Subject: multicopter for our test hall

Hello,

We develop flight controls and need a large electric multicopter with eight propellers to test them on. We will build two a year in our own workshop and rebuild each one often.

It flies unmanned. On the ground it stands and rolls on its own wheels, sometimes with a person of 75 kg (750 N) seated in it with a joystick. The first job is ground running: propellers off, batteries standing on the floor beside it. For flight the batteries go aboard.

We already have the propellers: three blades, 810 mm, each giving 340 N at 14.8 N m and 5500 rpm. They have a 10 mm bore, six M5 holes on a 29 mm circle and hubs 20 to 28 mm thick. Our guards hang on pairs of M6 screws, 130 mm apart, one above the other. A guard must take a 100 N sideways push. Our chargers are for 51.8 V packs.

At full power it should lift at least 1.5 times its take-off weight, and it should hover for three minutes. If one battery supply fails, it must still come down level. The stop button must be at least 500 mm from any blade. With batteries, but without propellers, guards and loose leads, we have allowed 91 kg. With the propellers off it has to pass our doors and fit its bay: 3.6 m long, 1.7 m wide and 1.0 m high at most. The hall is dry, at 10 to 30 °C.

Material and bought parts should stay below €15,000 a craft. Our trade is special machines. Nobody here is qualified to weld load-bearing frames, and two craft a year pay for no moulds or dies.

Regards,
Head of the test hall

## Design

**What it has to lift**

I allow 131 kg at take-off, or 1285 N: 105 kg of craft, 14 kg of leads and 12 kg of propellers and guards. If the rotors work in pairs, one in the other's wash, I count a pair as 1.6 rotors. Then 4 × 1.6 × 340 N = 2176 N, or 1.7 times the weight. In hover each rotor gives 1285 / 6.4 = 201 N and needs 201 / 340 × 14.8 = 8.7 N m.

The frame's worst case is both rotors of one corner at 340 N, without the wash loss: 680 N.

**Eight rotors inside 1.7 m**

Eight 810 mm discs in one flat ring need a centre circle of 810 / sin 22.5° = 2117 mm. Their motors would then stand 1956 mm apart across the craft, which is too wide. Four coaxial pairs fit, with centres 1320 mm apart across and 2160 mm lengthwise. The propeller faces of a pair are 250 mm apart. The two rotors turn opposite ways, so their torques cancel.

**Two beams instead of four arms**

Four separate arms would each pass some 400 N m through a bolted root. Two unbroken beams carry that moment straight across the body, and their joints see only forces.

Each beam is a 3250 mm length of 60 x 60 profile in 6063-T6. The moment is 680 N × 620 mm = 422 N m. At the key holes just inside the joints the section has about 285,000 mm⁴, so the stress is 422,000 × 30 / 285,000 = 44 MPa, against about 170 MPa at yield. The fatigue life at the holes' edges has to be worked out. The rotors rise about 8 mm. A 40 x 40 profile of about 9 cm⁴ would let them rise 28 mm.

A push of 100 N at a guard's outer screw, 210 mm from the beam's centre, twists the beam by 21 N m. In the closed inner tube with 1.5 mm walls that is 21,000 / (2 × 40.5² × 1.5) = 4 MPa. The beams need no end threads, so theirs is the light section without screw cores.

**A frame that comes apart**

A welded truss would be lighter, but nobody may weld it and every change would mean cutting. Carbon tube would also save mass, but it needs special sockets and may break the €15,000. Slotted aluminium profile needs only a saw, drill and taps. The price is mass.

The body is an open box, 960 x 1260 mm. M8 screws in the members' cores hold clamp plates in the neighbours' slots, and a key reaches them through 6.5 mm holes. Bought die-cast gussets stiffen the corners.

The sitter's weight lies on the two lower rails: 375 N each, between legs 700 mm apart. That gives 375 × 700 / 4 = 66 N m and about 14 MPa, counting only the slotted skin. Craft and sitter weigh 206 kg at most, or 52 kg a caster on a flat floor. If the frame rocks on an uneven one, two diagonal casters can get about 103 kg each, which is too much for the 80 kg kind with an M8 stem. So the four braked casters are rated at 125 kg. Their M12 stems are too thick for the legs' cores, so each is screwed into a 25 mm aluminium foot, which four M6 screws hold to the leg's corners.

**Forks for the beams**

At each corner the top rail overhangs and a short stub stands below it. The beam slides in sideways, with 1 mm of play in height and 1 mm chamfers at the mouth. It stands 0.5 mm proud of both jaws, so a 3 mm plate with four M6 screws clamps it against the upright. Blocks above and below stop it lengthwise, with 0.5 mm of room at each end.

With one corner at full thrust and the others idle, the near fork holds 680 × 1540 / 920 = 1138 N from above. The far stub carries 458 N downwards.

**Motors built round a bought stator**

At 51.8 V a winding of 120 rpm per volt idles near 6200 rpm. It needs no gearbox, but 5500 rpm under load leaves 51.8 − 5500 / 120 = 6.0 V for losses in packs, leads and winding, which have yet to be added up. The bought stator is 88 mm across and 37 mm long. With a shear of 20 kPa in the gap it gives 2π × 0.044² × 0.037 × 20,000 = 9.0 N m. I rate it at 8.9 N m, and at 14.8 N m for short peaks, which takes 33 kPa.

We make the base, can, cap and shaft ourselves, so that the base fits our plates and the cap fits your propellers. The 12 mm shaft runs in two 6001 bearings, 45 mm apart. The upper one sits between a shoulder and a circlip and takes the 340 N both ways; its static rating is about 2.4 kN. The lower one floats on a wave washer. Six M5 screws clamp a 20 mm spacer for ground runs, or a propeller hub of up to 28 mm.

Each pair stands on two 3 mm plates, 80 mm apart. Bars bolt them to the beam and blocks beside it tie them to each other, which leaves 10 mm above and below the beam for the leads.

**Two supplies, one motor of each pair on each**

One battery box feeds the four upper motors and the other the four lower ones. If one fails, all corners lose alike. The remaining four give 4 × 340 = 1360 N.

A motor draws 112 A rated and 186 A at peak, so a supply delivers 744 A for up to 30 s. Two 12 Ah packs at 35C give 840 A. The contactor carries 500 A, and 900 A for a minute. Each motor has its own 150 A fuses and a 220 A controller.

**Leads and switches**

Power leads are 16 mm² and lose 17 W a metre at rated current. They climb from the floor over the beam to a clear deck with fuses and terminals, then run through keyed plugs to controllers at the lower corners. Phase leads follow the underside of the beam in screwed clamps. Spare length hangs in loops and is tied up before propellers go on.

Stop button and key sit on the outside of the left beam, near its middle. Either drops both contactors.

**How the pieces are made**

- Frame members, posts and blocks: sawn profile, drilled and tapped in jigs. This asks for square cuts and holes on the slot lines.
- Post angles: sawn from 30 x 30 x 3 angle and drilled. Feet: milled 6061, tapped M12.
- Motor and lock plates: laser-cut 6061. The clear deck and plates are routed polycarbonate.
- Motor bases and caps: turned and milled 6061. Cans are turned mild steel, to carry the magnets' flux. Shafts are turned and ground 42CrMo4.
- Magnet combs: printed in PA12, which forms their 14 teeth without a mould.
- Battery boxes: 0.8 mm steel, laser cut, bent, TIG welded and painted. They are not part of the load-bearing frame.

**Building and servicing**

Legs, deck rails and casters come first, then the deck, fitted out on the bench. Lower rails, middle uprights, top rails and the ladders of cross members follow, then the side portals with their forks. The beams are dressed with posts, their angles and mount bars, pushed in sideways and locked. The motors follow, already balanced and screwed to their plates, and last the batteries and leads. Once its leads are free, four M6 screws at each fork release a beam.

**Check against the brief**

Two things are not in the model that follows: a lighter frame with its beams, and the seat with its joystick board. The seat holds up its release for a sitter; weight, the open sums and the tests below hold it up for flight; and the missing prices hold it up for any use.

- Length 3256 mm, width 1502 mm over motor plates and stop button, height 892 mm: met. On a ground run the left battery box stands partly under the beam, and the right one under the body. Beside the beam, box and hanging leads would take about 1.75 m of width, more than the bay's 1.7 m; 100 mm further in, they take 1.65 m.
- Mass 91 kg: missed. The sum is frame 30, beams 19, mounts 3.5, motors 20, electronics 8, casters with their feet 3.5 and batteries 21, or about 105 kg. So 14 kg must come out of frame and beams, plus whatever the seat and its joystick board will add; how has to be worked out, and carbon tube may break the €15,000.
- Lift 1.5 times the weight: 1.7 by calculation; to be tested.
- Hover for three minutes: to be tested. The packs hold 2 × 24 Ah × 51.8 V = 2.5 kWh. At about 36 kW that is four minutes to empty, and barely three with a quarter left. The torque of 8.7 N m is just under the rating. Less weight is needed here too: at 91 kg it falls to 7.8 N m.
- Level descent on one supply: to be tested. 1360 N against 1285 N is a thin margin, less the drag of the stopped propellers in the wash, and peak torque lasts only 30 s. The 14 kg must come out before flight: at 91 kg it would be 1360 N against 117 × 9.81 = 1148 N. So the autopilot is set to a ceiling of 10 m above the floor, and to come down at 0.5 m/s when a supply fails: 20 s of those 30.
- Sitter of 750 N: missed until there is a seat. Frame and casters carry the weight, on an uneven floor too: 103 kg a caster against 125 kg. How seat and joystick board clear the deck's leads and fuses has to be worked out; lugs on the lower rails and bolts in the front top rail are ready for them.
- Guard push of 100 N: met in the beam; to be tested in the posts. Each upper post and each inner lower one is held by one M8 screw, which alone would leave only friction to keep it from turning. So an angle at the foot, screwed to post and beam, locks each one.
- Propellers, guard screws and 51.8 V packs: met by a 10 mm pilot, six M5 holes on 29 mm, room for 20 to 28 mm hubs, guard holes 130 mm apart and 14 cells of 3.7 V.
- Stop button: met, a little over 610 mm from the nearest blade.
- Batteries aboard: met. Four bolts at 340 x 200 mm hold each box in flight. On the floor they stand wholly or partly under the craft, not beside it; whether you accept that is still open.
- Dry hall: met. The motors are open for cooling, so metal dust must be kept away. Heat at 30 °C and the packs' peak current at 10 °C aren't shown, and need tests.
- Cost: not costed. Stock profile, bought gussets and the absence of moulds serve it, but all parts must be priced before release.

The 1 mm of height in the forks is held only by the lock plate's clamping, so those screws need regular checks. If a sum shows that their grip is below the 1138 N, a shim must fill the gap.

design.py (build123d, millimetres) builds the pieces and their assembly, and ends with product, the parts list, where each made piece names the folder of its shop programs. Its other words: bodies: what moves as one, the first standing still; joins: how the copies of a body hold; joints: a tree, each at 0 in the pose drawn; flexible: thin and springy; cables: drawn only; order: each copy with the way it comes from, and how far; show: about six seconds of the product at work; carries: the load of its use; yearly: how many are made in a year; spec: the ratings, loads, sizes and flows of such a product; drives: what moves each axis. Part 1 of 3:

FILE: design.py
"""Coaxial octocopter on a T-slot frame, set up for a ground test: propellers and guards off, battery boxes on the floor."""
from collections import defaultdict
from functools import cache
from math import cos, radians, sin

from build123d import *


# ---------------------------------------------------------------- sizes
# Profile system: slots for M8 at 20 pitch, core holes for M8, corner holes for M6
RAIL, BEAM, WIDE, PITCH = 40, 60, 80, 20
SLOT, LIP, WEB, EDGE_R = 8.2, 1.8, 1.5, 2
CORE, BOSS, LIGHT_BOSS = 6.8, 11.4, 9.8  # light where the cores take no thread
CORNER_HOLE, CORNER_IN, PORT_R = 5, 5, 4.3
CHAMBER_W, CHAMBER_FLOOR = PITCH - WEB, 9  # the T-chambers of the 60 x 60 profile
BEAM_PORT = PITCH / 2 - LIP - WEB / 2
BEAM_PORT_AT = BEAM / 2 - LIP - BEAM_PORT / 2
CORE_TAP, CORNER_TAP = 15, 18  # thread depths
SLOT_PLATE, END_SCREW_L = (30, 17.5, 2), 16  # the plate takes an end screw's pull to the roots of the lips
ACCESS = 6.5  # way in for the key of an end screw
CAP_T, CAP_PIN, CAP_GRIP, CAP_RIVET = 3, 6, 0.08, 8
NUT_L, NUT_W, NUT_H = 16, 13.5, LIP + 4

# Frame; +x is the nose
BEAM_L, BEAM_Y, FORK_TOP = 3250, 660, 690
FORK_PLAY, FORK_LEAD, FORK_NIP = 1, 1, 0.5  # the beam's room in height and in length, the mouth's chamfer, and how far the beam stands proud for the lock plate to clamp it
SIDE_X = 460
ROOT_X, MOTOR_X, TIP_X = 560, 1080, 1560
POST_L, GUARD_HOLE = 200, 6.5
GUARD_HOLES = (20, 150)  # from the post's top
UPRIGHT_L, LEG_L, LEG_Y = 240, 230, 350
LINK_X, LINK_L = 260, 160
UNDER_Z = 310
BEAM_Z = FORK_TOP - FORK_PLAY - BEAM / 2
BEAM_TOP, BEAM_BOTTOM, BEAM_OUT = BEAM_Z + BEAM / 2, BEAM_Z - BEAM / 2, BEAM_Y + BEAM / 2
INNER_X = SIDE_X - RAIL / 2
TOP_Z, TOP_END, STUB_L = FORK_TOP + RAIL / 2, BEAM_OUT - FORK_NIP, BEAM - FORK_NIP
LOW_END = BEAM_Y - BEAM / 2
LOW_TOP = FORK_TOP - UPRIGHT_L
LOW_Z, LOW_BOTTOM, CROSS_Z = LOW_TOP - BEAM / 2, LOW_TOP - BEAM, LOW_TOP - RAIL / 2
PORTAL_Y = LOW_END - RAIL / 2
INNER_Y = PORTAL_Y - RAIL - LINK_L
STUB_Z = BEAM_BOTTOM - BEAM / 2
LEG_BOTTOM, UNDER_TOP = LOW_BOTTOM - LEG_L, UNDER_Z + RAIL / 2
LOCATOR_X, LOCATOR_UP, LOCATOR_DOWN = INNER_X - (BEAM + FORK_PLAY) / 2, RAIL - CAP_T, BEAM
HALF = PITCH / 2
CORNER_40, CORNER_60 = RAIL / 2 - CORNER_IN, BEAM / 2 - CORNER_IN
LOCK_W, LOCK_H, PLATE_T = 46, 100, 3
LOCK_HOLES = [(sx * CORNER_40, sz * ((BEAM + FORK_PLAY) / 2 + CORNER_IN)) for sx in (-1, 1) for sz in (-1, 1)]
GUSSET, GUSSET_T = 95, 38
ANGLE_L, ANGLE_W, ANGLE_T, ANGLE_HOLE = 30, 20, 3, 18  # locks a post's foot
TONGUE_W, TONGUE_T, TONGUE_PLAY = 13, 3, 0.2  # a gusset slides in with this room at the slot's lips; its own screws then take it up
LUG, LUG_H, LUG_YS = 25, 20, (-240, -180, 180, 240)
STICK_TOP_Y, STICK_SIDE_Y = 45, 30  # the bolts for the joystick board, left in the front top rail
M3_CLEAR, M4_CLEAR, M5_CLEAR, M6_CLEAR, M8_CLEAR = 3.4, 4.5, 5.5, 6.6, 9
M6_CBORE, M6_CBORE_H, M5_CBORE, M5_CBORE_H = 11, 6.5, 10, 3
WASHERS = {3: (7, 3.2, 0.5), 4: (9, 4.3, 0.8), 6: (12, 6.4, 1.6)}  # ISO 7089: outside, bore, thickness
TAP_CLEAR = 3  # drilled beyond a blind thread

# Casters
WHEEL_D, WHEEL_W, RIM_D, TRAIL, CASTER_H, STEM_D, STEM_L = 100, 32, 76, 35, 135, 12, 20
FOOT_W, FOOT_CUP, FOOT_PLAY, FOOT_R = 46, 8, 0.3, 4
FOOT_FLOOR = LEG_BOTTOM - CASTER_H
SWIVELS = {"front right": -55, "rear right": -60, "front left": -120, "rear left": -100}

# Motor mount
MOUNT_H, MOUNT_L, MOUNT_W, BAR, BAR_TAP = 80, 120, 160, 15, 16
BAR_SPARE_Z, BAR_SPARE_H = 30, 3  # the two spare counterbores are left blind, to keep the end threads whole
BAR_X, BAR_Y, BLOCK_Y = (WIDE + BAR) / 2, (BEAM + BAR) / 2, (BEAM + RAIL) / 2
BLOCK_SCREW_X = WIDE / 2 - CORNER_IN
MOUNT_SCREWS = [(sx * x, sy * y) for x, y in ((BAR_X, BAR_Y), (BLOCK_SCREW_X, BLOCK_Y + CORNER_40)) for sx in (-1, 1) for sy in (-1, 1)]

# Motor; z runs from the face that lies on the plate
BASE_D, BASE_T, BASE_PCD, BASE_VENT, BASE_VENT_R = 90, 12, 64, 16, 34
REGISTER_D, REGISTER_H, REGISTER_PLAY = 36, 2, 0.25  # centres the base in its plate
NOTCH_W, NOTCH_FROM, NOTCH_R = 24, 25, 4.5
CAN_D, TAB_Z, CAN_Z, CAN_TOP = 102, 14, 26, 78
CAN_BORE = 94  # the wall carries the magnets' flux under 1.7 T
TABS, TAB_W, TAB_HOLE, TAB_HOLE_Z, TAB_HOLE_ANGLE = 3, 34, 4, 20, 8
STATOR_D, STATOR_BORE, STACK_Z, STACK, TEETH, TOOTH_W = 88, 36, 28, 37, 12, 9
YOKE_R, SHOE_R, SHOE_GAP, COIL_OVER = 23, 41.5, 3, 5
PIN_D, PIN_HOLE, PIN_L, PIN_OUT, PIN_Z = 3, 2.98, 6, 2, STACK_Z + 5  # keys the stator
POLES, MAGNET_T, MAGNET_ANGLE, GLUE = 14, 2.3, 19, 0.05
COMB_D, COMB_BORE, COMB_TOOTH, COMB_H = CAN_BORE - 0.2, 90, 5, 5
SHOULDER_D, TUBE_BORE, TUBE_TOP = 40, 24, 64
SHAFT_D, BEARING_D, BEARING_W, BEARING_RING, BEARING_ZS = 12, 28, 8, 17.1, (8, 53)  # bearing 6001
BALL_ROW, BALL_W, BALL_PLAY = 20, 4, 0.2
CLIP_T, CLIP_BORE, CLIP_GROOVE, CLIP_GROOVE_W = 1.2, 24, 29.4, 1.3  # DIN 472 for a 28 bore
WAVE = (27.5, 23, 1)  # outside, bore, fitted height
COLLAR_D, COLLAR_Z, RETAINER_T, SHAFT_TAP, SLEEVE_BORE = 16, BEARING_ZS[1] + BEARING_W, 3, 12, 12.1
SHAFT_FOOT, RUN_OUT_D, RUN_OUT_W = BEARING_ZS[0] + 0.5, 11.4, 1.5  # the shaft ends short, so that the retainer clamps rings and sleeve
LEAD_IN = 0.5
STATOR_SEAT, CAP_SPIGOT = STATOR_BORE - 2 * GLUE, CAN_BORE - 2 * GLUE  # bonded with retaining compound
BEARING_SEAT, JOURNAL, CAP_SEAT = BEARING_D + 0.02, SHAFT_D + 0.005, SHAFT_D + 0.04  # H7, k5 and a press fit
HUB_Z, CAP_Z, CAP_TOP, CAP_RIM_R, CAP_CROWN, HUB_D, HUB_TOP = 67, 72, 80, 47, 81.5, 40, 82
SPOKES, SPOKE_W, WINDOW_IN, WINDOW_OUT, WINDOW_R = 6, 7, 24, 44, 3.5
PILOT_D, PROP_PCD, PROP_SCREWS = 10, 29, 6  # the propeller face of a 100 cc model engine
SPACER_T, CLAMP_T, SHAFT_TOP, NOSE_D, NOSE_L, NOSE_BARREL, NOSE_TIP, NOSE_TAP = 20, 4, 125, 19, 34, 19, 4, 22
NOSE_Z = HUB_TOP + SPACER_T + CLAMP_T
SHAFT_THREAD_FROM, SHAFT_RELIEF_D, SHAFT_RELIEF_W, CENTRE_D = NOSE_Z - 0.5, 8, 3, 6
CLAMP_BORE, NOSE_DRILL, NOSE_DRILL_L, NOSE_POINT = PILOT_D + 0.2, 8.5, NOSE_TAP + TAP_CLEAR, 2.5
NOSE_FLATS, NOSE_FLAT_Z = 17, 7  # for a spanner above the screw heads
BASE_SCREWS = [(BASE_PCD / 2 * cos(radians(a)), BASE_PCD / 2 * sin(radians(a))) for a in range(45, 360, 90)]
BASE_VENTS = [(BASE_VENT_R * cos(radians(a)), BASE_VENT_R * sin(radians(a))) for a in range(90, 360, 90)]
SLEEVE_L, WAVE_Z = BEARING_ZS[1] - BEARING_ZS[0] - BEARING_W, BEARING_ZS[0] + BEARING_W
LEAD_X, LEAD_Z, LEAD_PITCH, SOCKET_D, SOCKET_END = 31, -PLATE_T - (MOUNT_H - BEAM) / 4, 8, 7, 45  # the leads leave between plate and beam
FLAG_L, FLAG_W, FLAG_T = 100, 16, 0.3
FLAG_ANGLES = {"front right": -68, "rear right": -105, "front left": 55, "rear left": 50}

# Speed controllers and their plates
CLEAR_T = 5
ESC_W, ESC_SINK_L, ESC_COVER_L, ESC_HOLE_X, ESC_HOLE_Y, ESC_LEAD_PITCH = 63, 80, 40, 27, 35, 18
ESC_BOARD_T, ESC_SINK_TOP, ESC_LUG_Z, ESC_END = 2, 15, -3, ESC_SINK_L / 2 + ESC_COVER_L
ESC_PLATE_X, ESC_PLATE_W, ESC_BOLT_X, ESC_SPREAD, ESC_OUT = 358, 160, 66, 35, 30
BAY_Y, BAY_PITCH = (PORTAL_Y + INNER_Y) / 2, PORTAL_Y - INNER_Y
BAY_W = BAY_PITCH + RAIL
PLATE_SPACER = (12, 7, 20)  # outside, bore, length
ESC_SPACER = (6, 3.4, 30)
BOARD_SPACER = (6, 3.4, 8)
ESC_PLATE_Z = LOW_TOP + PLATE_SPACER[2]
ESC_Z = ESC_PLATE_Z + CLEAR_T + ESC_SPACER[2]
ESC_BOLTS = [(sx * ESC_BOLT_X, sy * BAY_PITCH / 2) for sx in (-1, 1) for sy in (-1, 1)]
ESC_HOLES = [(sx * ESC_HOLE_X, sy * ESC_HOLE_Y) for sx in (-1, 1) for sy in (-1, 1)]

# Deck
DECK_FROM, DECK_TO, DECK_W, DECK_TOP = -SIDE_X - RAIL / 2, RAIL / 2, 650, UNDER_TOP + CLEAR_T
DECK_BOLTS = [(x, sy * 300) for x in (-SIDE_X, 0) for sy in (-1, 1)]
FUSE_X, FUSE_PITCH, FUSE_Y, FUSE_L, FUSE_SCREW, FUSE_Z = -340, 50, 200, 96, 28, 13
FUSE_XS = [FUSE_X + k * FUSE_PITCH for k in range(4)]
POLE_PITCH, STRIP_W, STRIP_SCREW, STRIP_Z = FUSE_PITCH / 2, 44, 75, 14
STRIP_X, STRIP_POLES = FUSE_X + 3 * POLE_PITCH, 8
BOARD_X, BOARD_Y, BOARD_W, BOARD_L, BOARD_T = -100, 60, 64, 96, 1.6
BOARD_Z = DECK_TOP + BOARD_SPACER[2]
BOARD_HOLES = [(sx * 27, sy * 43) for sx in (-1, 1) for sy in (-1, 1)]
ESC_SOCKETS = {(sx, sy): (sx * 8, sy * 41) for sy in (-1, 1) for sx in (-1, 1)}  # by the corner that they serve
SOCKETS = {"pack": (-23, 26), "switches": (-23, 2), "box": (-23, -24), "autopilot": (26, 0)}
PILOT_AT, RECEIVER_AT, AVIONICS_X, AVIONICS_Y, COMPASS_AT = (-20, 0), (-20, 130), -85, 220, (INNER_X, 0, UNDER_Z)
PILOT_SIZE, RECEIVER_SIZE, AVIONICS_SIZE, COMPASS_SIZE, PAD_T = (50, 82, 16), (30, 52, 14), (35, 72, 22), (28, 50, 10), 3
BRACKET_X, BRACKET_W, BRACKET_FOOT, BRACKET_H, BRACKET_TOP, BRACKET_T = 100, 140, 29, 52, 44, 3  # outside the left beam
BRACKET_SCREWS = [(-19, -50), (-19, 50)]
SWITCH_D, SWITCH_HOLE, SWITCH_X, SWITCH_Y, SWITCH_L = 16, 16.3, 26, 50, 24

# Battery boxes
BOX_L, BOX_W, BOX_H, BOX_T, LID_H, LID_RELIEF = 300, 150, 185, 0.8, 20, 2
BOX_EDGE = 0.2  # the cut edges of lid and sides are broken by this
BOX_PLATE_L, BOX_BOLT_X = 376, 170
BOX_PLACES = {-1: ((-210, -402), -19), 1: ((-250, 690), 0)}  # on the floor: middle and turn; the left one stands partly under the beam, to fit the bay
GROMMET_XS, GROMMET_Z, GROMMET_HOLE, GROMMET_BORE = (-95, 0, 95), 151, 26, 20
VENT_X, VENT_Z, VENT_L, VENT_H, VENT_RIM, VENT_T, VENT_SLATS = 25, 95, 150, 130, 14, 3, 10
VENT_SCREWS = [(sx * (VENT_L - VENT_RIM) / 2, sy * (VENT_H - VENT_RIM) / 2) for sx in (-1, 1) for sy in (-1, 1)]
LATCH_SCREW_Y, LATCH_SCREW_Z, LATCH_T, GROMMET_LIP = 20, 100, 3, 3
LATCH_SCREWS = [(s * LATCH_SCREW_Y, LATCH_SCREW_Z) for s in (-1, 1)]
WELD_NUT = (3, 7.5, 3)  # DIN 929: thread, flats, height
PACK_SIZE, PACK_PAD, PACK_X = (190, 65, 130), (180, 122, PAD_T), -33
PACK_Y = (PACK_SIZE[1] + PAD_T) / 2
PACK_FUSE, FUSE_SEAT, FUSE_WELL, FUSE_OUT = (60, 21, 17), 2, (15, 6), 20  # twin fuse block: size, how deep it is let in, well for the screw's head, place of its two terminals
PACK_PLUS, PACK_MINUS, PACK_TAP = (PACK_SIZE[0] / 2 - FUSE_SEAT, -17, 98), (PACK_SIZE[0] / 2, 20, 115), 12
PACK_HANDLE, PACK_CHARGE, PACK_DATA = (20, 56, 22), (-70, -22), (70, -22)
STRAP_W, STRAP_T, STRAP_Y, STRAP_EYE, STRAP_EYE_T = 16, 1.5, 2, PACK_SIZE[0] / 2 + 11, 2
LINER_T, LINER_H, LINER_W, LINER_STRIP = 8, 120, 76, 21
CONTACTOR_AT, CONTACTOR_D, CONTACTOR_H, CONTACTOR_FOOT = (114, -12), 56, 70, 38
STUD_Y, STUD_H = 14, 20  # four lugs, washer and nut
PRECHARGER_AT, PRECHARGER_SIZE = (114, 55), (30, 56, 36)
CONTACTOR_SCREWS = [(CONTACTOR_AT[0], CONTACTOR_AT[1] + s * CONTACTOR_FOOT) for s in (-1, 1)]
STRAP_SCREWS = [(PACK_X + sx * STRAP_EYE, sy * PACK_Y + STRAP_Y) for sx in (-1, 1) for sy in (-1, 1)]
BOX_SCREWS = CONTACTOR_SCREWS + STRAP_SCREWS
BOX_FLOOR, BOX_RIM = CLEAR_T + BOX_T, CLEAR_T + BOX_H

# Leads
POWER_D, SIGNAL_D, COIL_D, SWITCH_LEAD_D, WIRE_D, PIN_PITCH = 7, 2.5, 3.5, 4, 1.6, 2.5
PLUG_L, PLUG_PITCH, BULLET_L = 44, 13, 36
CLAMP_L, CLAMP_WALL, CLAMP_GAP, PHASE_CLAMP_W, SUPPLY_CLAMP_W = 20, 1.5, POWER_D, 6 * LEAD_PITCH, 20
CLAMP_BASE, CLAMP_SEAT = 6, 2.5  # a phase clamp's thickness under the leads, and under its screw's head
PHASE_CLAMP_XS, SUPPLY_CLAMP_Z, LEAD_OFF = (685, 790), BEAM_Z + HALF, CLAMP_WALL + CLAMP_GAP / 2
CONTROL_X = FUSE_XS[-1] + 26
TIE = (23, 17, 4)  # outside, bore, width

BOTTOM = (Align.CENTER, Align.CENTER, Align.MIN)
TOP = (Align.CENTER, Align.CENTER, Align.MAX)
BOTH = (-1, 1)


# ---------------------------------------------------------------- profiles
def cores(size):
    """Where slots and core holes lie across a face of this size."""
    return [PITCH * k - size / 2 for k in range(1, size // PITCH)]


def corners(w, h):
    return [(sx * (w / 2 - CORNER_IN), sy * (h / 2 - CORNER_IN)) for sx in BOTH for sy in BOTH]


@cache
def square_section(cored):
    """60 x 60: two T-chambers a face round a closed inner tube, which takes the arms' twist. The beams are of the light kind, without cores."""
    hollow = BEAM - 2 * (CHAMBER_FLOOR + WEB)
    with BuildSketch() as sketch:
        RectangleRounded(BEAM, BEAM, EDGE_R)
        Rectangle(hollow, hollow, mode=Mode.SUBTRACT)
        with GridLocations(2 * BEAM_PORT_AT, 2 * BEAM_PORT_AT, 2, 2):
            Rectangle(BEAM_PORT, BEAM_PORT, mode=Mode.SUBTRACT)
        with PolarLocations(BEAM / 2 - LIP, 4), GridLocations(0, PITCH, 1, 2):
            Rectangle(CHAMBER_FLOOR - LIP, CHAMBER_W, align=(Align.MAX, Align.CENTER), mode=Mode.SUBTRACT)
            Rectangle(3 * LIP, SLOT, mode=Mode.SUBTRACT)
        if cored:
            with PolarLocations((hollow + WEB) / 2, 4), GridLocations(0, PITCH, 1, 2):
                Rectangle((hollow + WEB) / 2 - HALF, WEB, align=(Align.MAX, Align.CENTER))
            with GridLocations(PITCH, PITCH, 2, 2):
                Circle(BOSS / 2)
                Circle(CORE / 2, mode=Mode.SUBTRACT)
    return sketch.sketch


@cache
def section(name):
    """A member's extruded section. The 40 series has a slotted skin, a screw port in each corner, and core bosses on webs."""
    w, h = MEMBERS[name][:2]
    if w == h == BEAM:
        return square_section(name != "Beam")
    xs, ys = cores(w), cores(h)
    with BuildSketch() as sketch:
        Rectangle(w, h)
        Rectangle(w - 2 * LIP, h - 2 * LIP, mode=Mode.SUBTRACT)
        with GridLocations(w, h, 2, 2):
            Rectangle(2 * CORNER_IN, 2 * CORNER_IN)
        with Locations(corners(w, h)):
            Circle(PORT_R)
        for sx in BOTH:
            for sy in BOTH:
                with Locations((sx * (xs[-1] + CORNER_40 / 2), sy * (ys[-1] + CORNER_40 / 2))):
                    Rectangle(CORNER_40, WEB, rotation=45 * sx * sy)
        if len(xs) > 1:
            with Locations([(0, y) for y in ys]):
                Rectangle(xs[-1] - xs[0], WEB)
            with Locations([(x + HALF, sy * (h / 2 + ys[-1]) / 2) for x in xs[:-1] for sy in BOTH]):
                Rectangle(WEB, h / 2 - ys[-1])
        if len(ys) > 1:
            with Locations([(x, 0) for x in xs]):
                Rectangle(WEB, ys[-1] - ys[0])
            with Locations([(sx * (w / 2 + xs[-1]) / 2, y + HALF) for y in ys[:-1] for sx in BOTH]):
                Rectangle(w / 2 - xs[-1], WEB)
        with GridLocations(PITCH, PITCH, len(xs), len(ys)):
            Circle((LIGHT_BOSS if w == WIDE else BOSS) / 2)
            Circle(CORE / 2, mode=Mode.SUBTRACT)
        with Locations(corners(w, h)):
            Circle(CORNER_HOLE / 2, mode=Mode.SUBTRACT)
        with GridLocations(PITCH, h, len(xs), 2):
            Rectangle(SLOT, 3 * LIP, mode=Mode.SUBTRACT)
        with GridLocations(w, PITCH, 2, len(ys)):
            Rectangle(3 * LIP, SLOT, mode=Mode.SUBTRACT)
        RectangleRounded(w, h, EDGE_R, mode=Mode.INTERSECT)
    return sketch.sketch


def core_taps(ends, spots=((0, 0),), depth=CORE_TAP):
    return [(x, y, end, 8, depth) for end in ends for x, y in spots]


def corner_taps(ends, spots):
    return [(x, y, end, 6, CORNER_TAP) for end in ends for x, y in spots]


def across(axis, stations, offsets=(0,), d=ACCESS):
    return [(axis, offset, z, d) for z in stations for offset in offsets]


def mirrored(*stations):
    return [s * z for z in stations for s in BOTH]


# Each member lies along z, about its middle: width, height, length, tapped ends (x, y, end, thread, depth), cross holes (axis, offset, z, d)
MEMBERS = {
    "Beam": (BEAM, BEAM, BEAM_L, [], across("Y", mirrored(LOCATOR_X - HALF, LOCATOR_X + HALF, ROOT_X, TIP_X), cores(BEAM))),
    "Upper locator": (BEAM, BEAM, LOCATOR_UP, core_taps([-1], [(-HALF, -HALF), (HALF, HALF)]), []),
    "Lower locator": (BEAM, BEAM, LOCATOR_DOWN, core_taps([1], [(-HALF, HALF), (HALF, -HALF)]), []),
    "Upper post": (RAIL, BEAM, POST_L, core_taps([-1], [(0, -HALF)]), across("Y", [POST_L / 2 - z for z in GUARD_HOLES], d=GUARD_HOLE)),
    "Lower post": (RAIL, BEAM, POST_L, core_taps([1], [(0, HALF)]), across("Y", [POST_L / 2 - z for z in GUARD_HOLES], d=GUARD_HOLE)),
    "Top rail": (RAIL, RAIL, 2 * TOP_END, corner_taps(BOTH, [(s * CORNER_40, -CORNER_40) for s in BOTH]), across("X", mirrored(PORTAL_Y)) + across("Y", [0, *mirrored(PORTAL_Y)])),
    "Lower rail": (RAIL, BEAM, 2 * LOW_END, [], across("X", mirrored(PORTAL_Y, INNER_Y), [HALF]) + across("Y", [0, *mirrored(PORTAL_Y, LEG_Y)])),
    "Top cross member": (RAIL, RAIL, 2 * INNER_X, core_taps(BOTH), []),
    "Lower cross member": (RAIL, RAIL, 2 * INNER_X, core_taps(BOTH), across("X", mirrored(LINK_X))),
    "Deck cross member": (RAIL, RAIL, 2 * INNER_X, core_taps(BOTH), across("X", [0])),
    "Deck rail": (RAIL, RAIL, 2 * LEG_Y - RAIL, core_taps(BOTH), across("Y", [0])),  # the hole lets the key through to the middle upright
    "Link": (RAIL, RAIL, LINK_L, core_taps(BOTH), []),
    "Middle upright": (RAIL, RAIL, UPRIGHT_L, core_taps(BOTH), []),
    "Corner upright": (RAIL, RAIL, UPRIGHT_L, core_taps(BOTH), across("Y", [STUB_Z - HALF - LOW_TOP - UPRIGHT_L / 2])),
    "Stub": (RAIL, BEAM, STUB_L, core_taps([-1], [(0, -HALF)]) + corner_taps([1], [(s * CORNER_40, CORNER_60) for s in BOTH]), []),
    "Leg": (RAIL, RAIL, LEG_L, corner_taps([-1], corners(RAIL, RAIL)) + core_taps([1]), [h for axis in "XY" for h in across(axis, [UNDER_Z - LEG_BOTTOM - LEG_L / 2])]),
    "Mount block": (WIDE, RAIL, MOUNT_H, corner_taps(BOTH, [(s * BLOCK_SCREW_X, CORNER_40) for s in BOTH]), []),
}
# The jaws of the forks: the side (in y) and the ends on which they are chamfered
MOUTHS = {"Top rail": (-1, BOTH), "Stub": (1, [1])}


def member(name):
    height, length, taps, holes = MEMBERS[name][1:]
    profile = section(name)
    with BuildPart() as part:
        extrude(profile, amount=length / 2, both=True)
        for d, depth in sorted({tap[3:] for tap in taps}):
            with Locations([(x, y, end * (length - depth) / 2) for x, y, end, *size in taps if size == [d, depth]]):
                Cylinder(d / 2, depth, mode=Mode.SUBTRACT)
        for axis, d in sorted({(hole[0], hole[3]) for hole in holes}):
            with Locations([(0, offset, z) if axis == "X" else (offset, 0, z) for way, offset, z, _ in holes if way == axis]):
                Cylinder(d / 2, WIDE, rotation=(0, 90, 0) if axis == "X" else (90, 0, 0), mode=Mode.SUBTRACT)
        if name in MOUTHS:
            side, ends = MOUTHS[name]
            with BuildSketch(Plane.YZ):
                with Locations([(side * height / 2, end * length / 2) for end in ends]):
                    RegularPolygon(FORK_LEAD, 4)
            extrude(amount=RAIL, both=True, mode=Mode.SUBTRACT)
    return part.part


def make_beam():
    return member("Beam")


def make_upper_locator():
    return member("Upper locator")


def make_lower_locator():
    return member("Lower locator")


def make_upper_post():
    return member("Upper post")


def make_lower_post():
    return member("Lower post")


def make_top_rail():
    return member("Top rail")


def make_lower_rail():
    return member("Lower rail")


def make_top_cross_member():
    return member("Top cross member")


def make_lower_cross_member():
    return member("Lower cross member")


def make_deck_cross_member():
    return member("Deck cross member")


def make_deck_rail():
    return member("Deck rail")


def make_link():
    return member("Link")


def make_middle_upright():
    return member("Middle upright")


def make_corner_upright():
    return member("Corner upright")


def make_stub():
    return member("Stub")


def make_leg():
    return member("Leg")


def make_mount_block():
    return member("Mount block")


# ---------------------------------------------------------------- plates and small frame pieces
# Flat pieces: length, width, corner radius, middle, holes (x, y, d)
PLATES = {
    "Lock plate": (LOCK_W, LOCK_H, 2, (0, 0), [(x, y, M6_CLEAR) for x, y in LOCK_HOLES]),
    "Motor plate": (MOUNT_L, MOUNT_W, 2, (0, 0), [(0, 0, REGISTER_D + REGISTER_PLAY)] + [(x, y, BASE_VENT) for x, y in BASE_VENTS] + [(x, y, M6_CLEAR) for x, y in BASE_SCREWS + MOUNT_SCREWS]),
    "Controller plate": (ESC_PLATE_W, BAY_W, 4, (0, 0), [(x, y, M6_CLEAR) for x, y in ESC_BOLTS] + [(s * ESC_SPREAD + x, y - ESC_OUT, M3_CLEAR) for s in BOTH for x, y in ESC_HOLES]),
    "Deck": (DECK_TO - DECK_FROM, DECK_W, 4, ((DECK_FROM + DECK_TO) / 2, 0),
             [(x, y, M6_CLEAR) for x, y in DECK_BOLTS] + [(-SIDE_X, 0, M8_CLEAR)]
             + [(x, sy * FUSE_Y + s * FUSE_SCREW, M4_CLEAR) for x in FUSE_XS for sy in BOTH for s in BOTH]
             + [(STRIP_X + s * STRIP_SCREW, 0, M4_CLEAR) for s in BOTH]
             + [(BOARD_X + x, sy * BOARD_Y + y, M3_CLEAR) for sy in BOTH for x, y in BOARD_HOLES]),
    "Box plate": (BOX_PLATE_L, BAY_W, 4, (0, 0), [(sx * BOX_BOLT_X, sy * BAY_PITCH / 2, M6_CLEAR) for sx in BOTH for sy in BOTH] + [(x, y, M5_CLEAR) for x, y in BOX_SCREWS]),
}


def plate(name, thickness):
    length, width, radius, middle, holes = PLATES[name]
    with BuildPart() as part:
        with BuildSketch():
            with Locations(middle):
                RectangleRounded(length, width, radius)
            for x, y, d in holes:
                with Locations((x, y)):
                    Circle(d / 2, mode=Mode.SUBTRACT)
        extrude(amount=thickness)
    return part.part


def make_lock_plate():
    return plate("Lock plate", PLATE_T)


def make_motor_plate():
    """Open under the base's three vents and under its notch, where the leads come through."""
    blank = plate("Motor plate", PLATE_T)
    with BuildPart() as part:
        add(blank)
        with BuildSketch():
            with Locations((NOTCH_FROM, 0)):
                RectangleRounded(SOCKET_END + 2 - NOTCH_FROM, NOTCH_W + 2, NOTCH_R, align=(Align.MIN, Align.CENTER))
        extrude(amount=PLATE_T, mode=Mode.SUBTRACT)
    return part.part


def make_controller_plate():
    return plate("Controller plate", CLEAR_T)


def make_deck():
    return plate("Deck", CLEAR_T)


def make_box_plate():
    blank = plate("Box plate", CLEAR_T)
    with BuildPart() as part:
        add(blank)
        with Locations(BOX_SCREWS):
            Cylinder(M5_CBORE / 2, M5_CBORE_H, align=BOTTOM, mode=Mode.SUBTRACT)
    return part.part


def make_mount_bar():
    """Bolted to the beam's two side slots along y; its tapped ends carry the motor plates."""
    with BuildPart() as part:
        Box(BAR, BAR, MOUNT_H)
        with Locations(Plane.XZ.offset(-BAR / 2).reverse()):
            with Locations([(0, z) for z in cores(BEAM)]):
                CounterBoreHole(M6_CLEAR / 2, M6_CBORE / 2, M6_CBORE_H)
            with Locations([(0, s * BAR_SPARE_Z) for s in BOTH]):
                Cylinder(M6_CBORE / 2, BAR_SPARE_H, align=TOP, mode=Mode.SUBTRACT)
        with Locations([(0, 0, s * (MOUNT_H - BAR_TAP) / 2) for s in BOTH]):
            Cylinder(3, BAR_TAP, mode=Mode.SUBTRACT)
        for s in BOTH:
            with Locations(Plane((0, 0, s * (MOUNT_H / 2 - BAR_TAP)), z_dir=(0, 0, -s))):
                Cylinder(2.5, TAP_CLEAR, align=BOTTOM, mode=Mode.SUBTRACT)
    return part.part


def make_seat_lug():
    with BuildPart() as part:
        Box(LUG, LUG, LUG_H, align=BOTTOM)
        with Locations((0, 0, LUG_H)):
            CounterBoreHole(M6_CLEAR / 2, M6_CBORE / 2, M6_CBORE_H)
    return part.part


def make_post_angle():
    """Keeps a post from turning on its one end screw. The post's face is x = 0 and the beam's is y = 0."""
    with BuildPart() as part:
        with BuildSketch():
            Polygon((0, 0), (ANGLE_L, 0), (ANGLE_L, ANGLE_T), (ANGLE_T, ANGLE_T), (ANGLE_T, ANGLE_L), (0, ANGLE_L), align=None)
        extrude(amount=ANGLE_W / 2, both=True)
        with Locations((0, ANGLE_HOLE, 0)):
            Cylinder(M6_CLEAR / 2, 4 * ANGLE_T, rotation=(0, 90, 0), mode=Mode.SUBTRACT)
        with Locations((ANGLE_HOLE, 0, 0)):
            Cylinder(M6_CLEAR / 2, 4 * ANGLE_T, rotation=(90, 0, 0), mode=Mode.SUBTRACT)
    return part.part


def make_foot():
    """Cups the leg's end and is screwed to its corners; the caster's stem is screwed into it."""
    with BuildPart() as part:
        with BuildSketch():
            RectangleRounded(FOOT_W, FOOT_W, FOOT_R)
            Circle(STEM_D / 2, mode=Mode.SUBTRACT)
            with Locations(corners(RAIL, RAIL)):
                Circle(M6_CLEAR / 2, mode=Mode.SUBTRACT)
        extrude(amount=FOOT_FLOOR + FOOT_CUP)
        with BuildSketch(Plane.XY.offset(FOOT_FLOOR)):
            RectangleRounded(RAIL + FOOT_PLAY, RAIL + FOOT_PLAY, EDGE_R + FOOT_PLAY)
        extrude(amount=FOOT_CUP, mode=Mode.SUBTRACT)
        with Locations(corners(RAIL, RAIL)):
            Cylinder(M6_CBORE / 2, M6_CBORE_H, align=BOTTOM, mode=Mode.SUBTRACT)
    return part.part


def tube(outside, bore, length):
    with BuildPart() as part:
        Cylinder(outside / 2, length, align=BOTTOM)
        Hole(bore / 2)
    return part.part


def make_plate_spacer():
    return tube(*PLATE_SPACER)


def make_controller_spacer():
    return tube(*ESC_SPACER)


def make_board_spacer():
    return tube(*BOARD_SPACER)


# ---------------------------------------------------------------- motor
def turned(points):
    """A round piece from its half outline of (radius, z)."""
    with BuildPart() as part:
        with BuildSketch(Plane.XZ):
            with BuildLine():
                Polyline(*points, close=True)
            make_face()
        revolve(axis=Axis.Z)
    return part.part


def make_motor_base():
    """Register, flange, stator seat and bearing tube in one; the leads leave through the notch.
    The upper bearing lies between a shoulder and a circlip and takes the thrust both ways; the lower one floats on a wave washer."""
    seat, bore, register, groove, c = STATOR_SEAT / 2, BEARING_SEAT / 2, REGISTER_D / 2, CLIP_GROOVE / 2, LEAD_IN
    lower, upper = WAVE_Z + WAVE[2], BEARING_ZS[1]
    blank = turned([(bore + c, -REGISTER_H), (register - c, -REGISTER_H), (register, c - REGISTER_H), (register, 0),
                    (BASE_D / 2 - c, 0), (BASE_D / 2, c), (BASE_D / 2, BASE_T - c), (BASE_D / 2 - c, BASE_T), (SHOULDER_D / 2, BASE_T),
                    (SHOULDER_D / 2, STACK_Z), (seat, STACK_Z), (seat, TUBE_TOP - c), (seat - c, TUBE_TOP), (bore + c, TUBE_TOP), (bore, TUBE_TOP - c),
                    (bore, COLLAR_Z + CLIP_GROOVE_W), (groove, COLLAR_Z + CLIP_GROOVE_W), (groove, COLLAR_Z), (bore, COLLAR_Z),
                    (bore, upper), (TUBE_BORE / 2, upper), (TUBE_BORE / 2, lower), (bore, lower), (bore, c - REGISTER_H)])
    with BuildPart() as part:
        add(blank)
        with BuildSketch():
            with Locations(BASE_VENTS):
                Circle(BASE_VENT / 2)
            with Locations(BASE_SCREWS):
                Circle(3)
            with Locations((NOTCH_FROM, 0)):
                RectangleRounded(BASE_D / 2, NOTCH_W, NOTCH_R, align=(Align.MIN, Align.CENTER))
        extrude(amount=BASE_T, mode=Mode.SUBTRACT)
        with Locations(Plane((seat + PIN_OUT, 0, PIN_Z), z_dir=(1, 0, 0))):
            Cylinder(PIN_HOLE / 2, PIN_L, align=TOP, mode=Mode.SUBTRACT)
    return part.part


def make_stator_pin():
    with BuildPart() as part:
        Cylinder(PIN_D / 2, PIN_L, align=BOTTOM)
        chamfer(part.edges().filter_by(GeomType.CIRCLE), 0.3)
    return part.part


def make_can():
    """The magnets' back iron; the tabs on its open rim carry the weights with which the finished bell is balanced."""
    outer, bore, c = CAN_D / 2, CAN_BORE / 2, LEAD_IN
    blank = turned([(bore, TAB_Z), (outer, TAB_Z), (outer, CAN_TOP), (bore + c, CAN_TOP), (bore, CAN_TOP - c)])
    with BuildPart() as part:
        add(blank)
        with BuildSketch(Plane.XY.offset(TAB_Z)):
            Circle(CAN_D)
            with PolarLocations(outer, TABS):
                Rectangle(TAB_W, TAB_W, mode=Mode.SUBTRACT)
        extrude(amount=CAN_Z - TAB_Z, mode=Mode.SUBTRACT)
        for side in BOTH:
            with Locations((0, 0, TAB_HOLE_Z)), PolarLocations(bore, TABS, start_angle=side * TAB_HOLE_ANGLE):
                Cylinder(TAB_HOLE / 2, 10, rotation=(0, 90, 0), mode=Mode.SUBTRACT)
    return part.part


@cache
def cap_windows():
    with BuildSketch() as sketch:
        Circle(WINDOW_OUT)
        Circle(WINDOW_IN, mode=Mode.SUBTRACT)
        with PolarLocations(WINDOW_OUT, SPOKES):
            Rectangle(WINDOW_OUT, SPOKE_W, mode=Mode.SUBTRACT)
        fillet(sketch.vertices(), WINDOW_R)
    return sketch.sketch


def make_rotor_cap():
    """Spoked end of the bell. The propeller's face is its top; the hub with the threads lies inside the bell."""
    spigot, bore, hub, c = CAP_SPIGOT / 2, SHAFT_D / 2, HUB_D / 2, LEAD_IN
    blank = turned([(bore + c, HUB_Z), (hub - c, HUB_Z), (hub, HUB_Z + c), (hub, CAP_Z), (spigot - c, CAP_Z), (spigot, CAP_Z + c), (spigot, CAN_TOP), (CAN_D / 2, CAN_TOP),
                    (CAN_D / 2, CAP_TOP - c), (CAN_D / 2 - c, CAP_TOP), (CAP_RIM_R, CAP_TOP), (hub, CAP_CROWN), (hub, HUB_TOP), (bore, HUB_TOP), (bore, HUB_Z + c)])
    windows = cap_windows()
    with BuildPart() as part:
        add(blank)
        extrude(windows, amount=HUB_TOP, mode=Mode.SUBTRACT)
        with PolarLocations(PROP_PCD / 2, PROP_SCREWS):
            Cylinder(2.5, HUB_TOP, align=BOTTOM, mode=Mode.SUBTRACT)
    return part.part


def make_shaft():
    """Journal and cap seat are ground, with a run-out on each side of the collar. The plain pilot centres the propeller over 20 of its hub."""
    journal, seat, pilot, groove, c = JOURNAL / 2, CAP_SEAT / 2, PILOT_D / 2, RUN_OUT_D / 2, LEAD_IN
    relief, tapped = SHAFT_THREAD_FROM - SHAFT_RELIEF_W, SHAFT_FOOT + SHAFT_TAP
    return turned([(0, tapped + TAP_CLEAR), (2.1, tapped + TAP_CLEAR), (2.1, tapped), (2.5, tapped), (2.5, SHAFT_FOOT + c), (CENTRE_D / 2, SHAFT_FOOT), (journal - c, SHAFT_FOOT), (journal, SHAFT_FOOT + c),
                   (journal, COLLAR_Z - RUN_OUT_W), (groove, COLLAR_Z - RUN_OUT_W), (groove, COLLAR_Z), (COLLAR_D / 2, COLLAR_Z), (COLLAR_D / 2, HUB_Z), (groove, HUB_Z), (groove, HUB_Z + RUN_OUT_W),
                   (seat, HUB_Z + RUN_OUT_W), (seat, HUB_TOP - 2 * c), (seat - c, HUB_TOP - c), (pilot, HUB_TOP - c),
                   (pilot, relief), (SHAFT_RELIEF_D / 2, relief), (SHAFT_RELIEF_D / 2, SHAFT_THREAD_FROM), (pilot, SHAFT_THREAD_FROM), (pilot, SHAFT_TOP - 2 * c), (pilot - 2 * c, SHAFT_TOP), (0, SHAFT_TOP)])


def make_bearing_sleeve():
    """Between the inner rings; it goes onto the shaft from below, once that stands in the upper bearing."""
    outer, bore, c = COLLAR_D / 2, SLEEVE_BORE / 2, LEAD_IN
    return turned([(bore + c, 0), (outer, 0), (outer, SLEEVE_L), (bore + c, SLEEVE_L), (bore, SLEEVE_L - c), (bore, c)])


def make_retainer():
    return tube(COLLAR_D, M5_CLEAR, RETAINER_T)


def make_circlip():
    with BuildPart() as part:
        with BuildSketch():
            Circle(CLIP_GROOVE / 2)
            Circle(CLIP_BORE / 2, mode=Mode.SUBTRACT)
            Rectangle(CLIP_GROOVE, 6, align=(Align.MIN, Align.CENTER), mode=Mode.SUBTRACT)
        extrude(amount=CLIP_T)
    return part.part


def make_wave_washer():
    """It is drawn flat, as high as it is fitted"""
    return tube(*WAVE)


def hub_disc(thickness):
    with BuildPart() as part:
        Cylinder(HUB_D / 2, thickness, align=BOTTOM)
        Hole(CLAMP_BORE / 2)
        with PolarLocations(PROP_PCD / 2, PROP_SCREWS):
            Hole(M5_CLEAR / 2)
    return part.part


def make_hub_spacer():
    """Stands in for the propeller in a ground test."""
    return hub_disc(SPACER_T)


def make_clamp_washer():
    """Squeezes the spacer, or a propeller's hub of 20 to 28, against the cap. At 28 the same screws still hold 8 of thread, and the nose nut 11."""
    return hub_disc(CLAMP_T)


def make_nose_nut():
    blank = turned([(PILOT_D / 2, 0), (NOSE_D / 2 - LEAD_IN, 0), (NOSE_D / 2, LEAD_IN), (NOSE_D / 2, NOSE_BARREL), (NOSE_TIP / 2, NOSE_L), (0, NOSE_L),
                    (0, NOSE_DRILL_L + NOSE_POINT), (NOSE_DRILL / 2, NOSE_DRILL_L), (NOSE_DRILL / 2, NOSE_TAP), (PILOT_D / 2, NOSE_TAP)])
    with BuildPart() as part:
        add(blank)
        with Locations([(0, s * NOSE_FLATS, NOSE_FLAT_Z) for s in BOTH]):
            Box(NOSE_D, NOSE_FLATS, NOSE_L, align=BOTTOM, mode=Mode.SUBTRACT)
    return part.part


def make_stator_core():
    with BuildPart() as part:
        with BuildSketch(Plane.XY.offset(STACK_Z)):
            Circle(STATOR_D / 2)
            Circle(SHOE_R, mode=Mode.SUBTRACT)
            with PolarLocations(SHOE_R, TEETH, start_angle=180 / TEETH):
                Rectangle(TOOTH_W, SHOE_GAP, mode=Mode.SUBTRACT)
            Circle(YOKE_R)
            with PolarLocations((YOKE_R + SHOE_R) / 2, TEETH):
                Rectangle(SHOE_R - YOKE_R + 2, TOOTH_W)
            Circle(STATOR_BORE / 2, mode=Mode.SUBTRACT)
            Rectangle(STATOR_BORE / 2 + PIN_OUT + 0.2, PIN_D + 0.1, align=(Align.MIN, Align.CENTER), mode=Mode.SUBTRACT)
        extrude(amount=STACK)
    return part.part


def make_winding():
    """Twelve coils, the ring that joins them, and three stiff ends with their sockets. Wires and sleeves are drawn as solid copper"""
    inner, outer = YOKE_R + 2, SHOE_R - 1.5
    with BuildPart() as coil:
        for r, width in ((inner, TOOTH_W + 3.5), (outer, TOOTH_W + 10)):
            with BuildSketch(Plane((r, 0, STACK_Z + STACK / 2), x_dir=(0, 1, 0), z_dir=(1, 0, 0))):
                RectangleRounded(width, STACK + 2 * COIL_OVER, 4)
        loft(ruled=True)
        with Locations((inner, 0, STACK_Z + STACK / 2)):
            Box(STATOR_D, TOOTH_W, STACK, mode=Mode.SUBTRACT)
    with BuildPart() as part:
        with PolarLocations(0, TEETH):
            add(coil.part)
        with BuildSketch(Plane.XY.offset(STACK_Z - COIL_OVER - 4)):
            Circle(LEAD_X + 5)
            Circle(LEAD_X - 4, mode=Mode.SUBTRACT)
        extrude(amount=5)
        with Locations([(LEAD_X, k * LEAD_PITCH, LEAD_Z - 2) for k in (-1, 0, 1)]):
            Box(4, 4, STACK_Z - COIL_OVER - LEAD_Z, align=BOTTOM)
        with Locations([Plane((SOCKET_END, k * LEAD_PITCH, LEAD_Z), z_dir=(-1, 0, 0)) for k in (-1, 0, 1)]):
            Cylinder(SOCKET_D / 2, SOCKET_END - LEAD_X, align=BOTTOM)
    return part.part


def make_magnet():
    with BuildPart() as part:
        with BuildSketch(Plane.XZ):
            with Locations((CAN_BORE / 2 - GLUE, STACK_Z)):
                Rectangle(MAGNET_T, STACK, align=(Align.MAX, Align.MIN))
        revolve(axis=Axis.Z, revolution_arc=MAGNET_ANGLE)
    return part.part


def make_magnet_comb():
    """Lies against the cap. The magnets are slid in between its teeth, which keep them apart and level while their glue sets."""
    seat = Plane.XY.offset(STACK_Z + STACK)
    with BuildPart() as part:
        with BuildSketch(seat):
            Circle(COMB_D / 2)
            Circle(COMB_BORE / 2, mode=Mode.SUBTRACT)
        extrude(amount=CAP_Z - STACK_Z - STACK)
        with BuildSketch(seat):
            with PolarLocations(COMB_D / 2, POLES, start_angle=(MAGNET_ANGLE + 360 / POLES) / 2):
                Rectangle(COMB_D - COMB_BORE + 2, COMB_TOOTH)
            Circle(COMB_D / 2, mode=Mode.INTERSECT)
            Circle(COMB_BORE / 2, mode=Mode.SUBTRACT)
        extrude(amount=-COMB_H)
    return part.part


def make_inner_ring():
    """The row of balls is drawn as a ridge, which runs in the outer ring's groove"""
    ring, balls = tube(BEARING_RING, SHAFT_D, BEARING_W), tube(BALL_ROW, SHAFT_D, BALL_W)
    with BuildPart() as part:
        add(ring)
        with Locations((0, 0, (BEARING_W - BALL_W) / 2)):
            add(balls)
    return part.part


def make_outer_ring():
    ring = tube(BEARING_D, BEARING_RING + BALL_PLAY, BEARING_W)
    with BuildPart() as part:
        add(ring)
        with Locations((0, 0, BEARING_W / 2)):
            Cylinder((BALL_ROW + BALL_PLAY) / 2, BALL_W + BALL_PLAY, mode=Mode.SUBTRACT)
    return part.part


def make_flag():
    """A strip of tape round the hub, whose tail shows which way the motor turns. The limp tail is drawn straight"""
    with BuildPart() as part:
        with BuildSketch():
            Circle(HUB_D / 2 + GLUE + FLAG_T)
            Rectangle(FLAG_L, 2 * FLAG_T, align=(Align.MIN, Align.CENTER))
            Circle(HUB_D / 2 + GLUE, mode=Mode.SUBTRACT)
        extrude(amount=FLAG_W)
    return part.part


# ---------------------------------------------------------------- battery box
def channel(span, height, width, plane, edge=0):
    """Sheet bent to a U, open toward the plane's y; edge breaks its cut edges."""
    with BuildPart() as part:
        with BuildSketch(plane) as sketch:
            Rectangle(span, height, align=(Align.CENTER, Align.MIN))
            fillet(sketch.vertices().group_by(Axis.Y)[0], 2 * BOX_T)
            with Locations((0, BOX_T)):
                RectangleRounded(span - 2 * BOX_T, 2 * height, BOX_T, align=(Align.CENTER, Align.MIN), mode=Mode.SUBTRACT)
        extrude(amount=width / 2, both=True)
        if edge:
            chamfer((part.faces().filter_by(plane) + part.faces().group_by(Axis.Z)[-1]).edges(), edge)
    return part.part


def make_box_shell():
    """Floor and both ends."""
    bent = channel(BOX_L, BOX_H, BOX_W - 2 * BOX_T, Plane.XZ)
    with BuildPart() as part:
        add(bent)
        with Locations(BOX_SCREWS):
            Hole(M5_CLEAR / 2)
        with Locations([(0, s * LATCH_SCREW_Y, LATCH_SCREW_Z - CLEAR_T) for s in BOTH]):
            Cylinder(M3_CLEAR / 2, BOX_L, rotation=(0, 90, 0), mode=Mode.SUBTRACT)
    return part.part


def side_blank():
    with BuildPart() as part:
        with BuildSketch() as sketch:
            Rectangle(BOX_L, BOX_H, align=(Align.CENTER, Align.MIN))
            fillet(sketch.vertices().group_by(Axis.Y)[0], 2 * BOX_T)
        extrude(amount=BOX_T)
        chamfer(part.faces().filter_by(Plane.XY).edges(), BOX_EDGE)
    return part.part


def make_lead_side():
    blank = side_blank()
    with BuildPart() as part:
        add(blank)
        with Locations([(x, GROMMET_Z - CLEAR_T) for x in GROMMET_XS]):
            Hole(GROMMET_HOLE / 2)
    return part.part


def make_vent_side():
    blank = side_blank()
    with BuildPart() as part:
        add(blank)
        with BuildSketch():
            with Locations((VENT_X, VENT_Z - CLEAR_T)):
                RectangleRounded(VENT_L - 2 * VENT_RIM, VENT_H - 2 * VENT_RIM, 4)
                with Locations(VENT_SCREWS):
                    Circle(M3_CLEAR / 2)
        extrude(amount=BOX_T, mode=Mode.SUBTRACT)
    return part.part


def make_lid():
    """A shallow tray, drawn open side up."""
    long = channel(BOX_L + 4 * BOX_T, LID_H, BOX_W - 2 * LID_RELIEF, Plane.XZ, BOX_EDGE)
    short = channel(BOX_W + 4 * BOX_T, LID_H, BOX_L - 2 * LID_RELIEF, Plane.YZ, BOX_EDGE)
    with BuildPart() as part:
        add(long)
        add(short)
    return part.part


def make_vent():
    with BuildPart() as part:
        with BuildSketch():
            RectangleRounded(VENT_L, VENT_H, 4)
            with GridLocations(VENT_L / 2 - VENT_RIM + 2, (VENT_H - 2 * VENT_RIM) / VENT_SLATS, 2, VENT_SLATS):
                Rectangle(VENT_L / 2 - VENT_RIM - 2, 4, mode=Mode.SUBTRACT)
            with Locations(VENT_SCREWS):
                Circle(M3_CLEAR / 2, mode=Mode.SUBTRACT)
        extrude(amount=VENT_T)
    return part.part


def make_latch():
    """Toggle latch; z = 0 lies on the box's end, y runs up from the floor. Its pressed base, lever and hook are drawn shut, as one solid"""
    hook = BOX_RIM + BOX_T
    with BuildPart() as part:
        with BuildSketch(Plane.YZ):
            Polygon((LATCH_SCREW_Z - 8, 0), (BOX_RIM - LID_H - 4, 0), (BOX_RIM - LID_H - 4, 3), (hook, 3), (hook, -8), (hook + 2, -8), (hook + 2, 5),
                    (LATCH_SCREW_Z + 12, 5), (LATCH_SCREW_Z + 12, LATCH_T), (LATCH_SCREW_Z - 8, LATCH_T), align=None)
        extrude(amount=30, both=True)
        with BuildSketch(Plane.XY.offset(5)):
            with Locations((0, hook - 22)):
                RectangleRounded(100, 44, 6)
            with Locations((0, hook - 50)):
                RectangleRounded(64, 40, 6)
            with Locations((0, hook - 32)):
                Circle(3, mode=Mode.SUBTRACT)
        extrude(amount=2)
        with Locations(LATCH_SCREWS):
            Hole(M3_CLEAR / 2)
    return part.part


def make_handle():
    """Folding handle. It is drawn lying flat, as one solid with its two keepers"""
    with BuildPart() as part:
        with BuildSketch():
            RectangleRounded(170, 34, 8)
            RectangleRounded(162, 26, 4, mode=Mode.SUBTRACT)
        extrude(amount=4)
        with Locations([(s * 55, 17) for s in BOTH]):
            Box(26, 22, 5, align=BOTTOM)
    return part.part


def make_grommet():
    r, lip = GROMMET_HOLE / 2, GROMMET_HOLE / 2 + 3
    return turned([(GROMMET_BORE / 2, -GROMMET_LIP), (r + 0.5, -GROMMET_LIP), (r + 1.5, 0), (r, 0), (r, BOX_T), (lip + 2, BOX_T), (lip, BOX_T + GROMMET_LIP), (GROMMET_BORE / 2, BOX_T + GROMMET_LIP)])


def block(size, radius=0):
    with BuildPart() as part:
        Box(*size, align=BOTTOM)
        if radius:
            fillet(part.edges().filter_by(Axis.Z), radius)
    return part.part


def make_pack():
    """The plus terminal lies in a pocket, which keys the fuse block, and is tapped for its screw. On top are the handle, the fused charge socket and the data socket.
    Case, cells and terminals are drawn as one solid"""
    case, top = block(PACK_SIZE, 3), PACK_SIZE[2]
    with BuildPart() as part:
        add(case)
        with Locations(Plane(PACK_PLUS, x_dir=(0, 0, 1), z_dir=(1, 0, 0))):
            Box(PACK_FUSE[0] + 0.4, PACK_FUSE[1] + 0.4, FUSE_SEAT, align=BOTTOM, mode=Mode.SUBTRACT)
            Cylinder(4, PACK_TAP, align=TOP, mode=Mode.SUBTRACT)
        with Locations((0, 0, top)):
            Box(*PACK_HANDLE, align=BOTTOM)
            Box(PACK_HANDLE[0], PACK_HANDLE[1] - 6, PACK_HANDLE[2] - 3, align=BOTTOM, mode=Mode.SUBTRACT)
        with Locations((*PACK_CHARGE, top)):
            Box(16, 8, 8, align=TOP, mode=Mode.SUBTRACT)
        with Locations((*PACK_DATA, top)):
            Box(16, 10, 8, align=BOTTOM)
    return part.part


def make_pack_fuse():
    """One fuse and one covered terminal on each side of the screw, whose head lies sunk in the insulation."""
    with BuildPart() as part:
        Box(*PACK_FUSE, align=BOTTOM)
        with Locations((0, 0, PACK_FUSE[2])):
            CounterBoreHole(M8_CLEAR / 2, FUSE_WELL[0] / 2, FUSE_WELL[1])
    return part.part

def make_pack_strap():
    """From an eye on the box's floor over the pack to another; z = 0 is the floor. Webbing, eyes and buckle are drawn as one solid"""
    top = PAD_T + PACK_SIZE[2]
    with BuildPart() as part:
        Box(2 * STRAP_EYE + 14, STRAP_W, STRAP_EYE_T, align=BOTTOM)
        Box(PACK_SIZE[0] + 2 * STRAP_T, STRAP_W, top + STRAP_T, align=BOTTOM)
        Box(PACK_SIZE[0], STRAP_W, top, align=BOTTOM, mode=Mode.SUBTRACT)
        with Locations((-PACK_SIZE[0] / 4, 0, top)):
            Box(28, STRAP_W + 6, 8, align=BOTTOM)
        with Locations([(s * STRAP_EYE, 0) for s in BOTH]):
            Hole(M5_CLEAR / 2)
    return part.part


def make_pack_liner():
    """Is squeezed a little between pack and wall, and keeps the pack off the vent's screws; the vent stays open."""
    half = PACK_SIZE[0] / 2
    with BuildPart() as part:
        with BuildSketch():
            Polygon((-half, 0), (half, 0), (half, LINER_STRIP), (LINER_W - half, LINER_STRIP), (LINER_W - half, LINER_H), (-half, LINER_H), align=None)
        extrude(amount=LINER_T)
    return part.part


def make_cable_tie():
    return tube(*TIE)


def make_pack_pad():
    """One lies under the packs, and one between them."""
    return block(PACK_PAD)


def make_contactor():
    with BuildPart() as part:
        with BuildSketch():
            SlotCenterToCenter(2 * CONTACTOR_FOOT, 16, rotation=90)
            with Locations([(0, s * CONTACTOR_FOOT) for s in BOTH]):
                Circle(M5_CLEAR / 2, mode=Mode.SUBTRACT)
        extrude(amount=4)
        Cylinder(CONTACTOR_D / 2, CONTACTOR_H, align=BOTTOM)
        with Locations([(0, s * STUD_Y, CONTACTOR_H) for s in BOTH]):
            Cylinder(10, STUD_H, align=BOTTOM)
    return part.part


def make_precharger():
    return block(PRECHARGER_SIZE, 3)


# ---------------------------------------------------------------- electronics
def make_interface_board():
    with BuildPart() as part:
        with BuildSketch():
            Rectangle(BOARD_W, BOARD_L)
            with Locations(BOARD_HOLES):
                Circle(1.6, mode=Mode.SUBTRACT)
        extrude(amount=BOARD_T)
    return part.part


def make_switch_bracket():
    """A Z of sheet: foot on the beam, web at x = 0, panel for the stop button and, a hand's width from it, the key switch."""
    t = BRACKET_T
    with BuildPart() as part:
        with BuildSketch(Plane.XZ) as sketch:
            Polygon((-BRACKET_FOOT, 0), (t, 0), (t, BRACKET_H - t), (BRACKET_TOP, BRACKET_H - t), (BRACKET_TOP, BRACKET_H), (0, BRACKET_H), (0, t), (-BRACKET_FOOT, t), align=None)
            for corner, radius in (((t, 0), 2 * t), ((0, BRACKET_H), 2 * t), ((0, t), t), ((t, BRACKET_H - t), t)):
                fillet(sketch.vertices().sort_by_distance(corner)[0], radius)
        extrude(amount=BRACKET_W / 2, both=True)
        with Locations(BRACKET_SCREWS):
            Hole(M6_CLEAR / 2)
        with Locations([(SWITCH_X, s * SWITCH_Y) for s in BOTH]):
            Hole(SWITCH_HOLE / 2)
    return part.part


def make_stop_button():
    return turned([(0, -SWITCH_L), (SWITCH_D / 2, -SWITCH_L), (SWITCH_D / 2, 0), (10, 0), (10, 4), (6, 4), (6, 10), (14, 10), (14, 15), (9, 19), (0, 20)])


def make_key_switch():
    body = turned([(0, -SWITCH_L), (SWITCH_D / 2, -SWITCH_L), (SWITCH_D / 2, 0), (10, 0), (9, 4), (0, 4)])
    with BuildPart() as part:
        add(body)
        Box(14, 2, 20, align=BOTTOM)
    return part.part


def make_esc_board():
    """Six rows of transistors under the heat sink, three capacitors, and lugs for supply, phases and signal."""
    with BuildPart() as part:
        with BuildSketch():
            with Locations((0, ESC_COVER_L / 2)):
                Rectangle(ESC_W, ESC_SINK_L + ESC_COVER_L)
            with Locations(ESC_HOLES):
                Circle(M3_CLEAR / 2, mode=Mode.SUBTRACT)
        extrude(amount=ESC_BOARD_T)
        with Locations((0, 0, ESC_BOARD_T)), GridLocations(ESC_LEAD_PITCH, 10, 3, 6):
            Box(14, 7, 2, align=BOTTOM)
        with Locations([(k * ESC_LEAD_PITCH, ESC_END - ESC_COVER_L / 2, ESC_BOARD_T + 7.5) for k in (-1, 0, 1)]):
            Cylinder(8, 30, rotation=(90, 0, 0))
        with Locations([(k * ESC_LEAD_PITCH, 5 - ESC_SINK_L / 2) for k in (-1, 0, 1)] + [(x, ESC_END - 5) for x in (-PLUG_PITCH / 2, PLUG_PITCH / 2, ESC_LEAD_PITCH, -ESC_LEAD_PITCH)]):
            Box(7, 10, -2 * ESC_LUG_Z, align=TOP)
    return part.part


def make_esc_sink():
    with BuildPart() as part:
        with Locations((0, 0, ESC_BOARD_T + 2)):
            Box(ESC_W, ESC_SINK_L, ESC_SINK_TOP - ESC_BOARD_T - 2, align=BOTTOM)
        with Locations((0, 0, ESC_SINK_TOP)), GridLocations(5, 0, 9, 1):
            Box(2.5, ESC_SINK_L, 6, align=TOP, mode=Mode.SUBTRACT)
        with Locations([(x, y, ESC_BOARD_T) for x, y in ESC_HOLES]):
            Box(7, 7, 2, align=BOTTOM)
            Cylinder(1.5, 11, align=BOTTOM, mode=Mode.SUBTRACT)
    return part.part


def make_esc_cover():
    with BuildPart() as part:
        with Locations((0, ESC_END - ESC_COVER_L / 2, ESC_BOARD_T)):
            Box(ESC_W, ESC_COVER_L, 20, align=BOTTOM)
            chamfer(part.edges().group_by(Axis.Z)[-1], 1.5)
            Box(ESC_W - 4, ESC_COVER_L - 4, 17, align=BOTTOM, mode=Mode.SUBTRACT)
    return part.part


def make_fuse_holder():
    with BuildPart() as part:
        Box(26, FUSE_L - 16, 26, align=BOTTOM)
        chamfer(part.edges().filter_by(Axis.Y).group_by(Axis.Z)[-1], 4)
        with Locations((0, 0, FUSE_Z - 4)):
            Box(18, FUSE_L, 13, align=BOTTOM, mode=Mode.SUBTRACT)
        with Locations([(0, s * FUSE_SCREW) for s in BOTH]):
            Cylinder(2, 8, align=BOTTOM, mode=Mode.SUBTRACT)
    return part.part


def make_fuse():
    """The link between its two cable clamps."""
    with BuildPart() as part:
        with Locations((0, 0, FUSE_Z - 4)):
            Box(10, FUSE_L, 2, align=BOTTOM)
            Box(16, 22, 9, align=BOTTOM)
            with Locations([(0, s * (FUSE_L / 2 - 12)) for s in BOTH]):
                Box(12, 24, 9, align=BOTTOM)
    return part.part
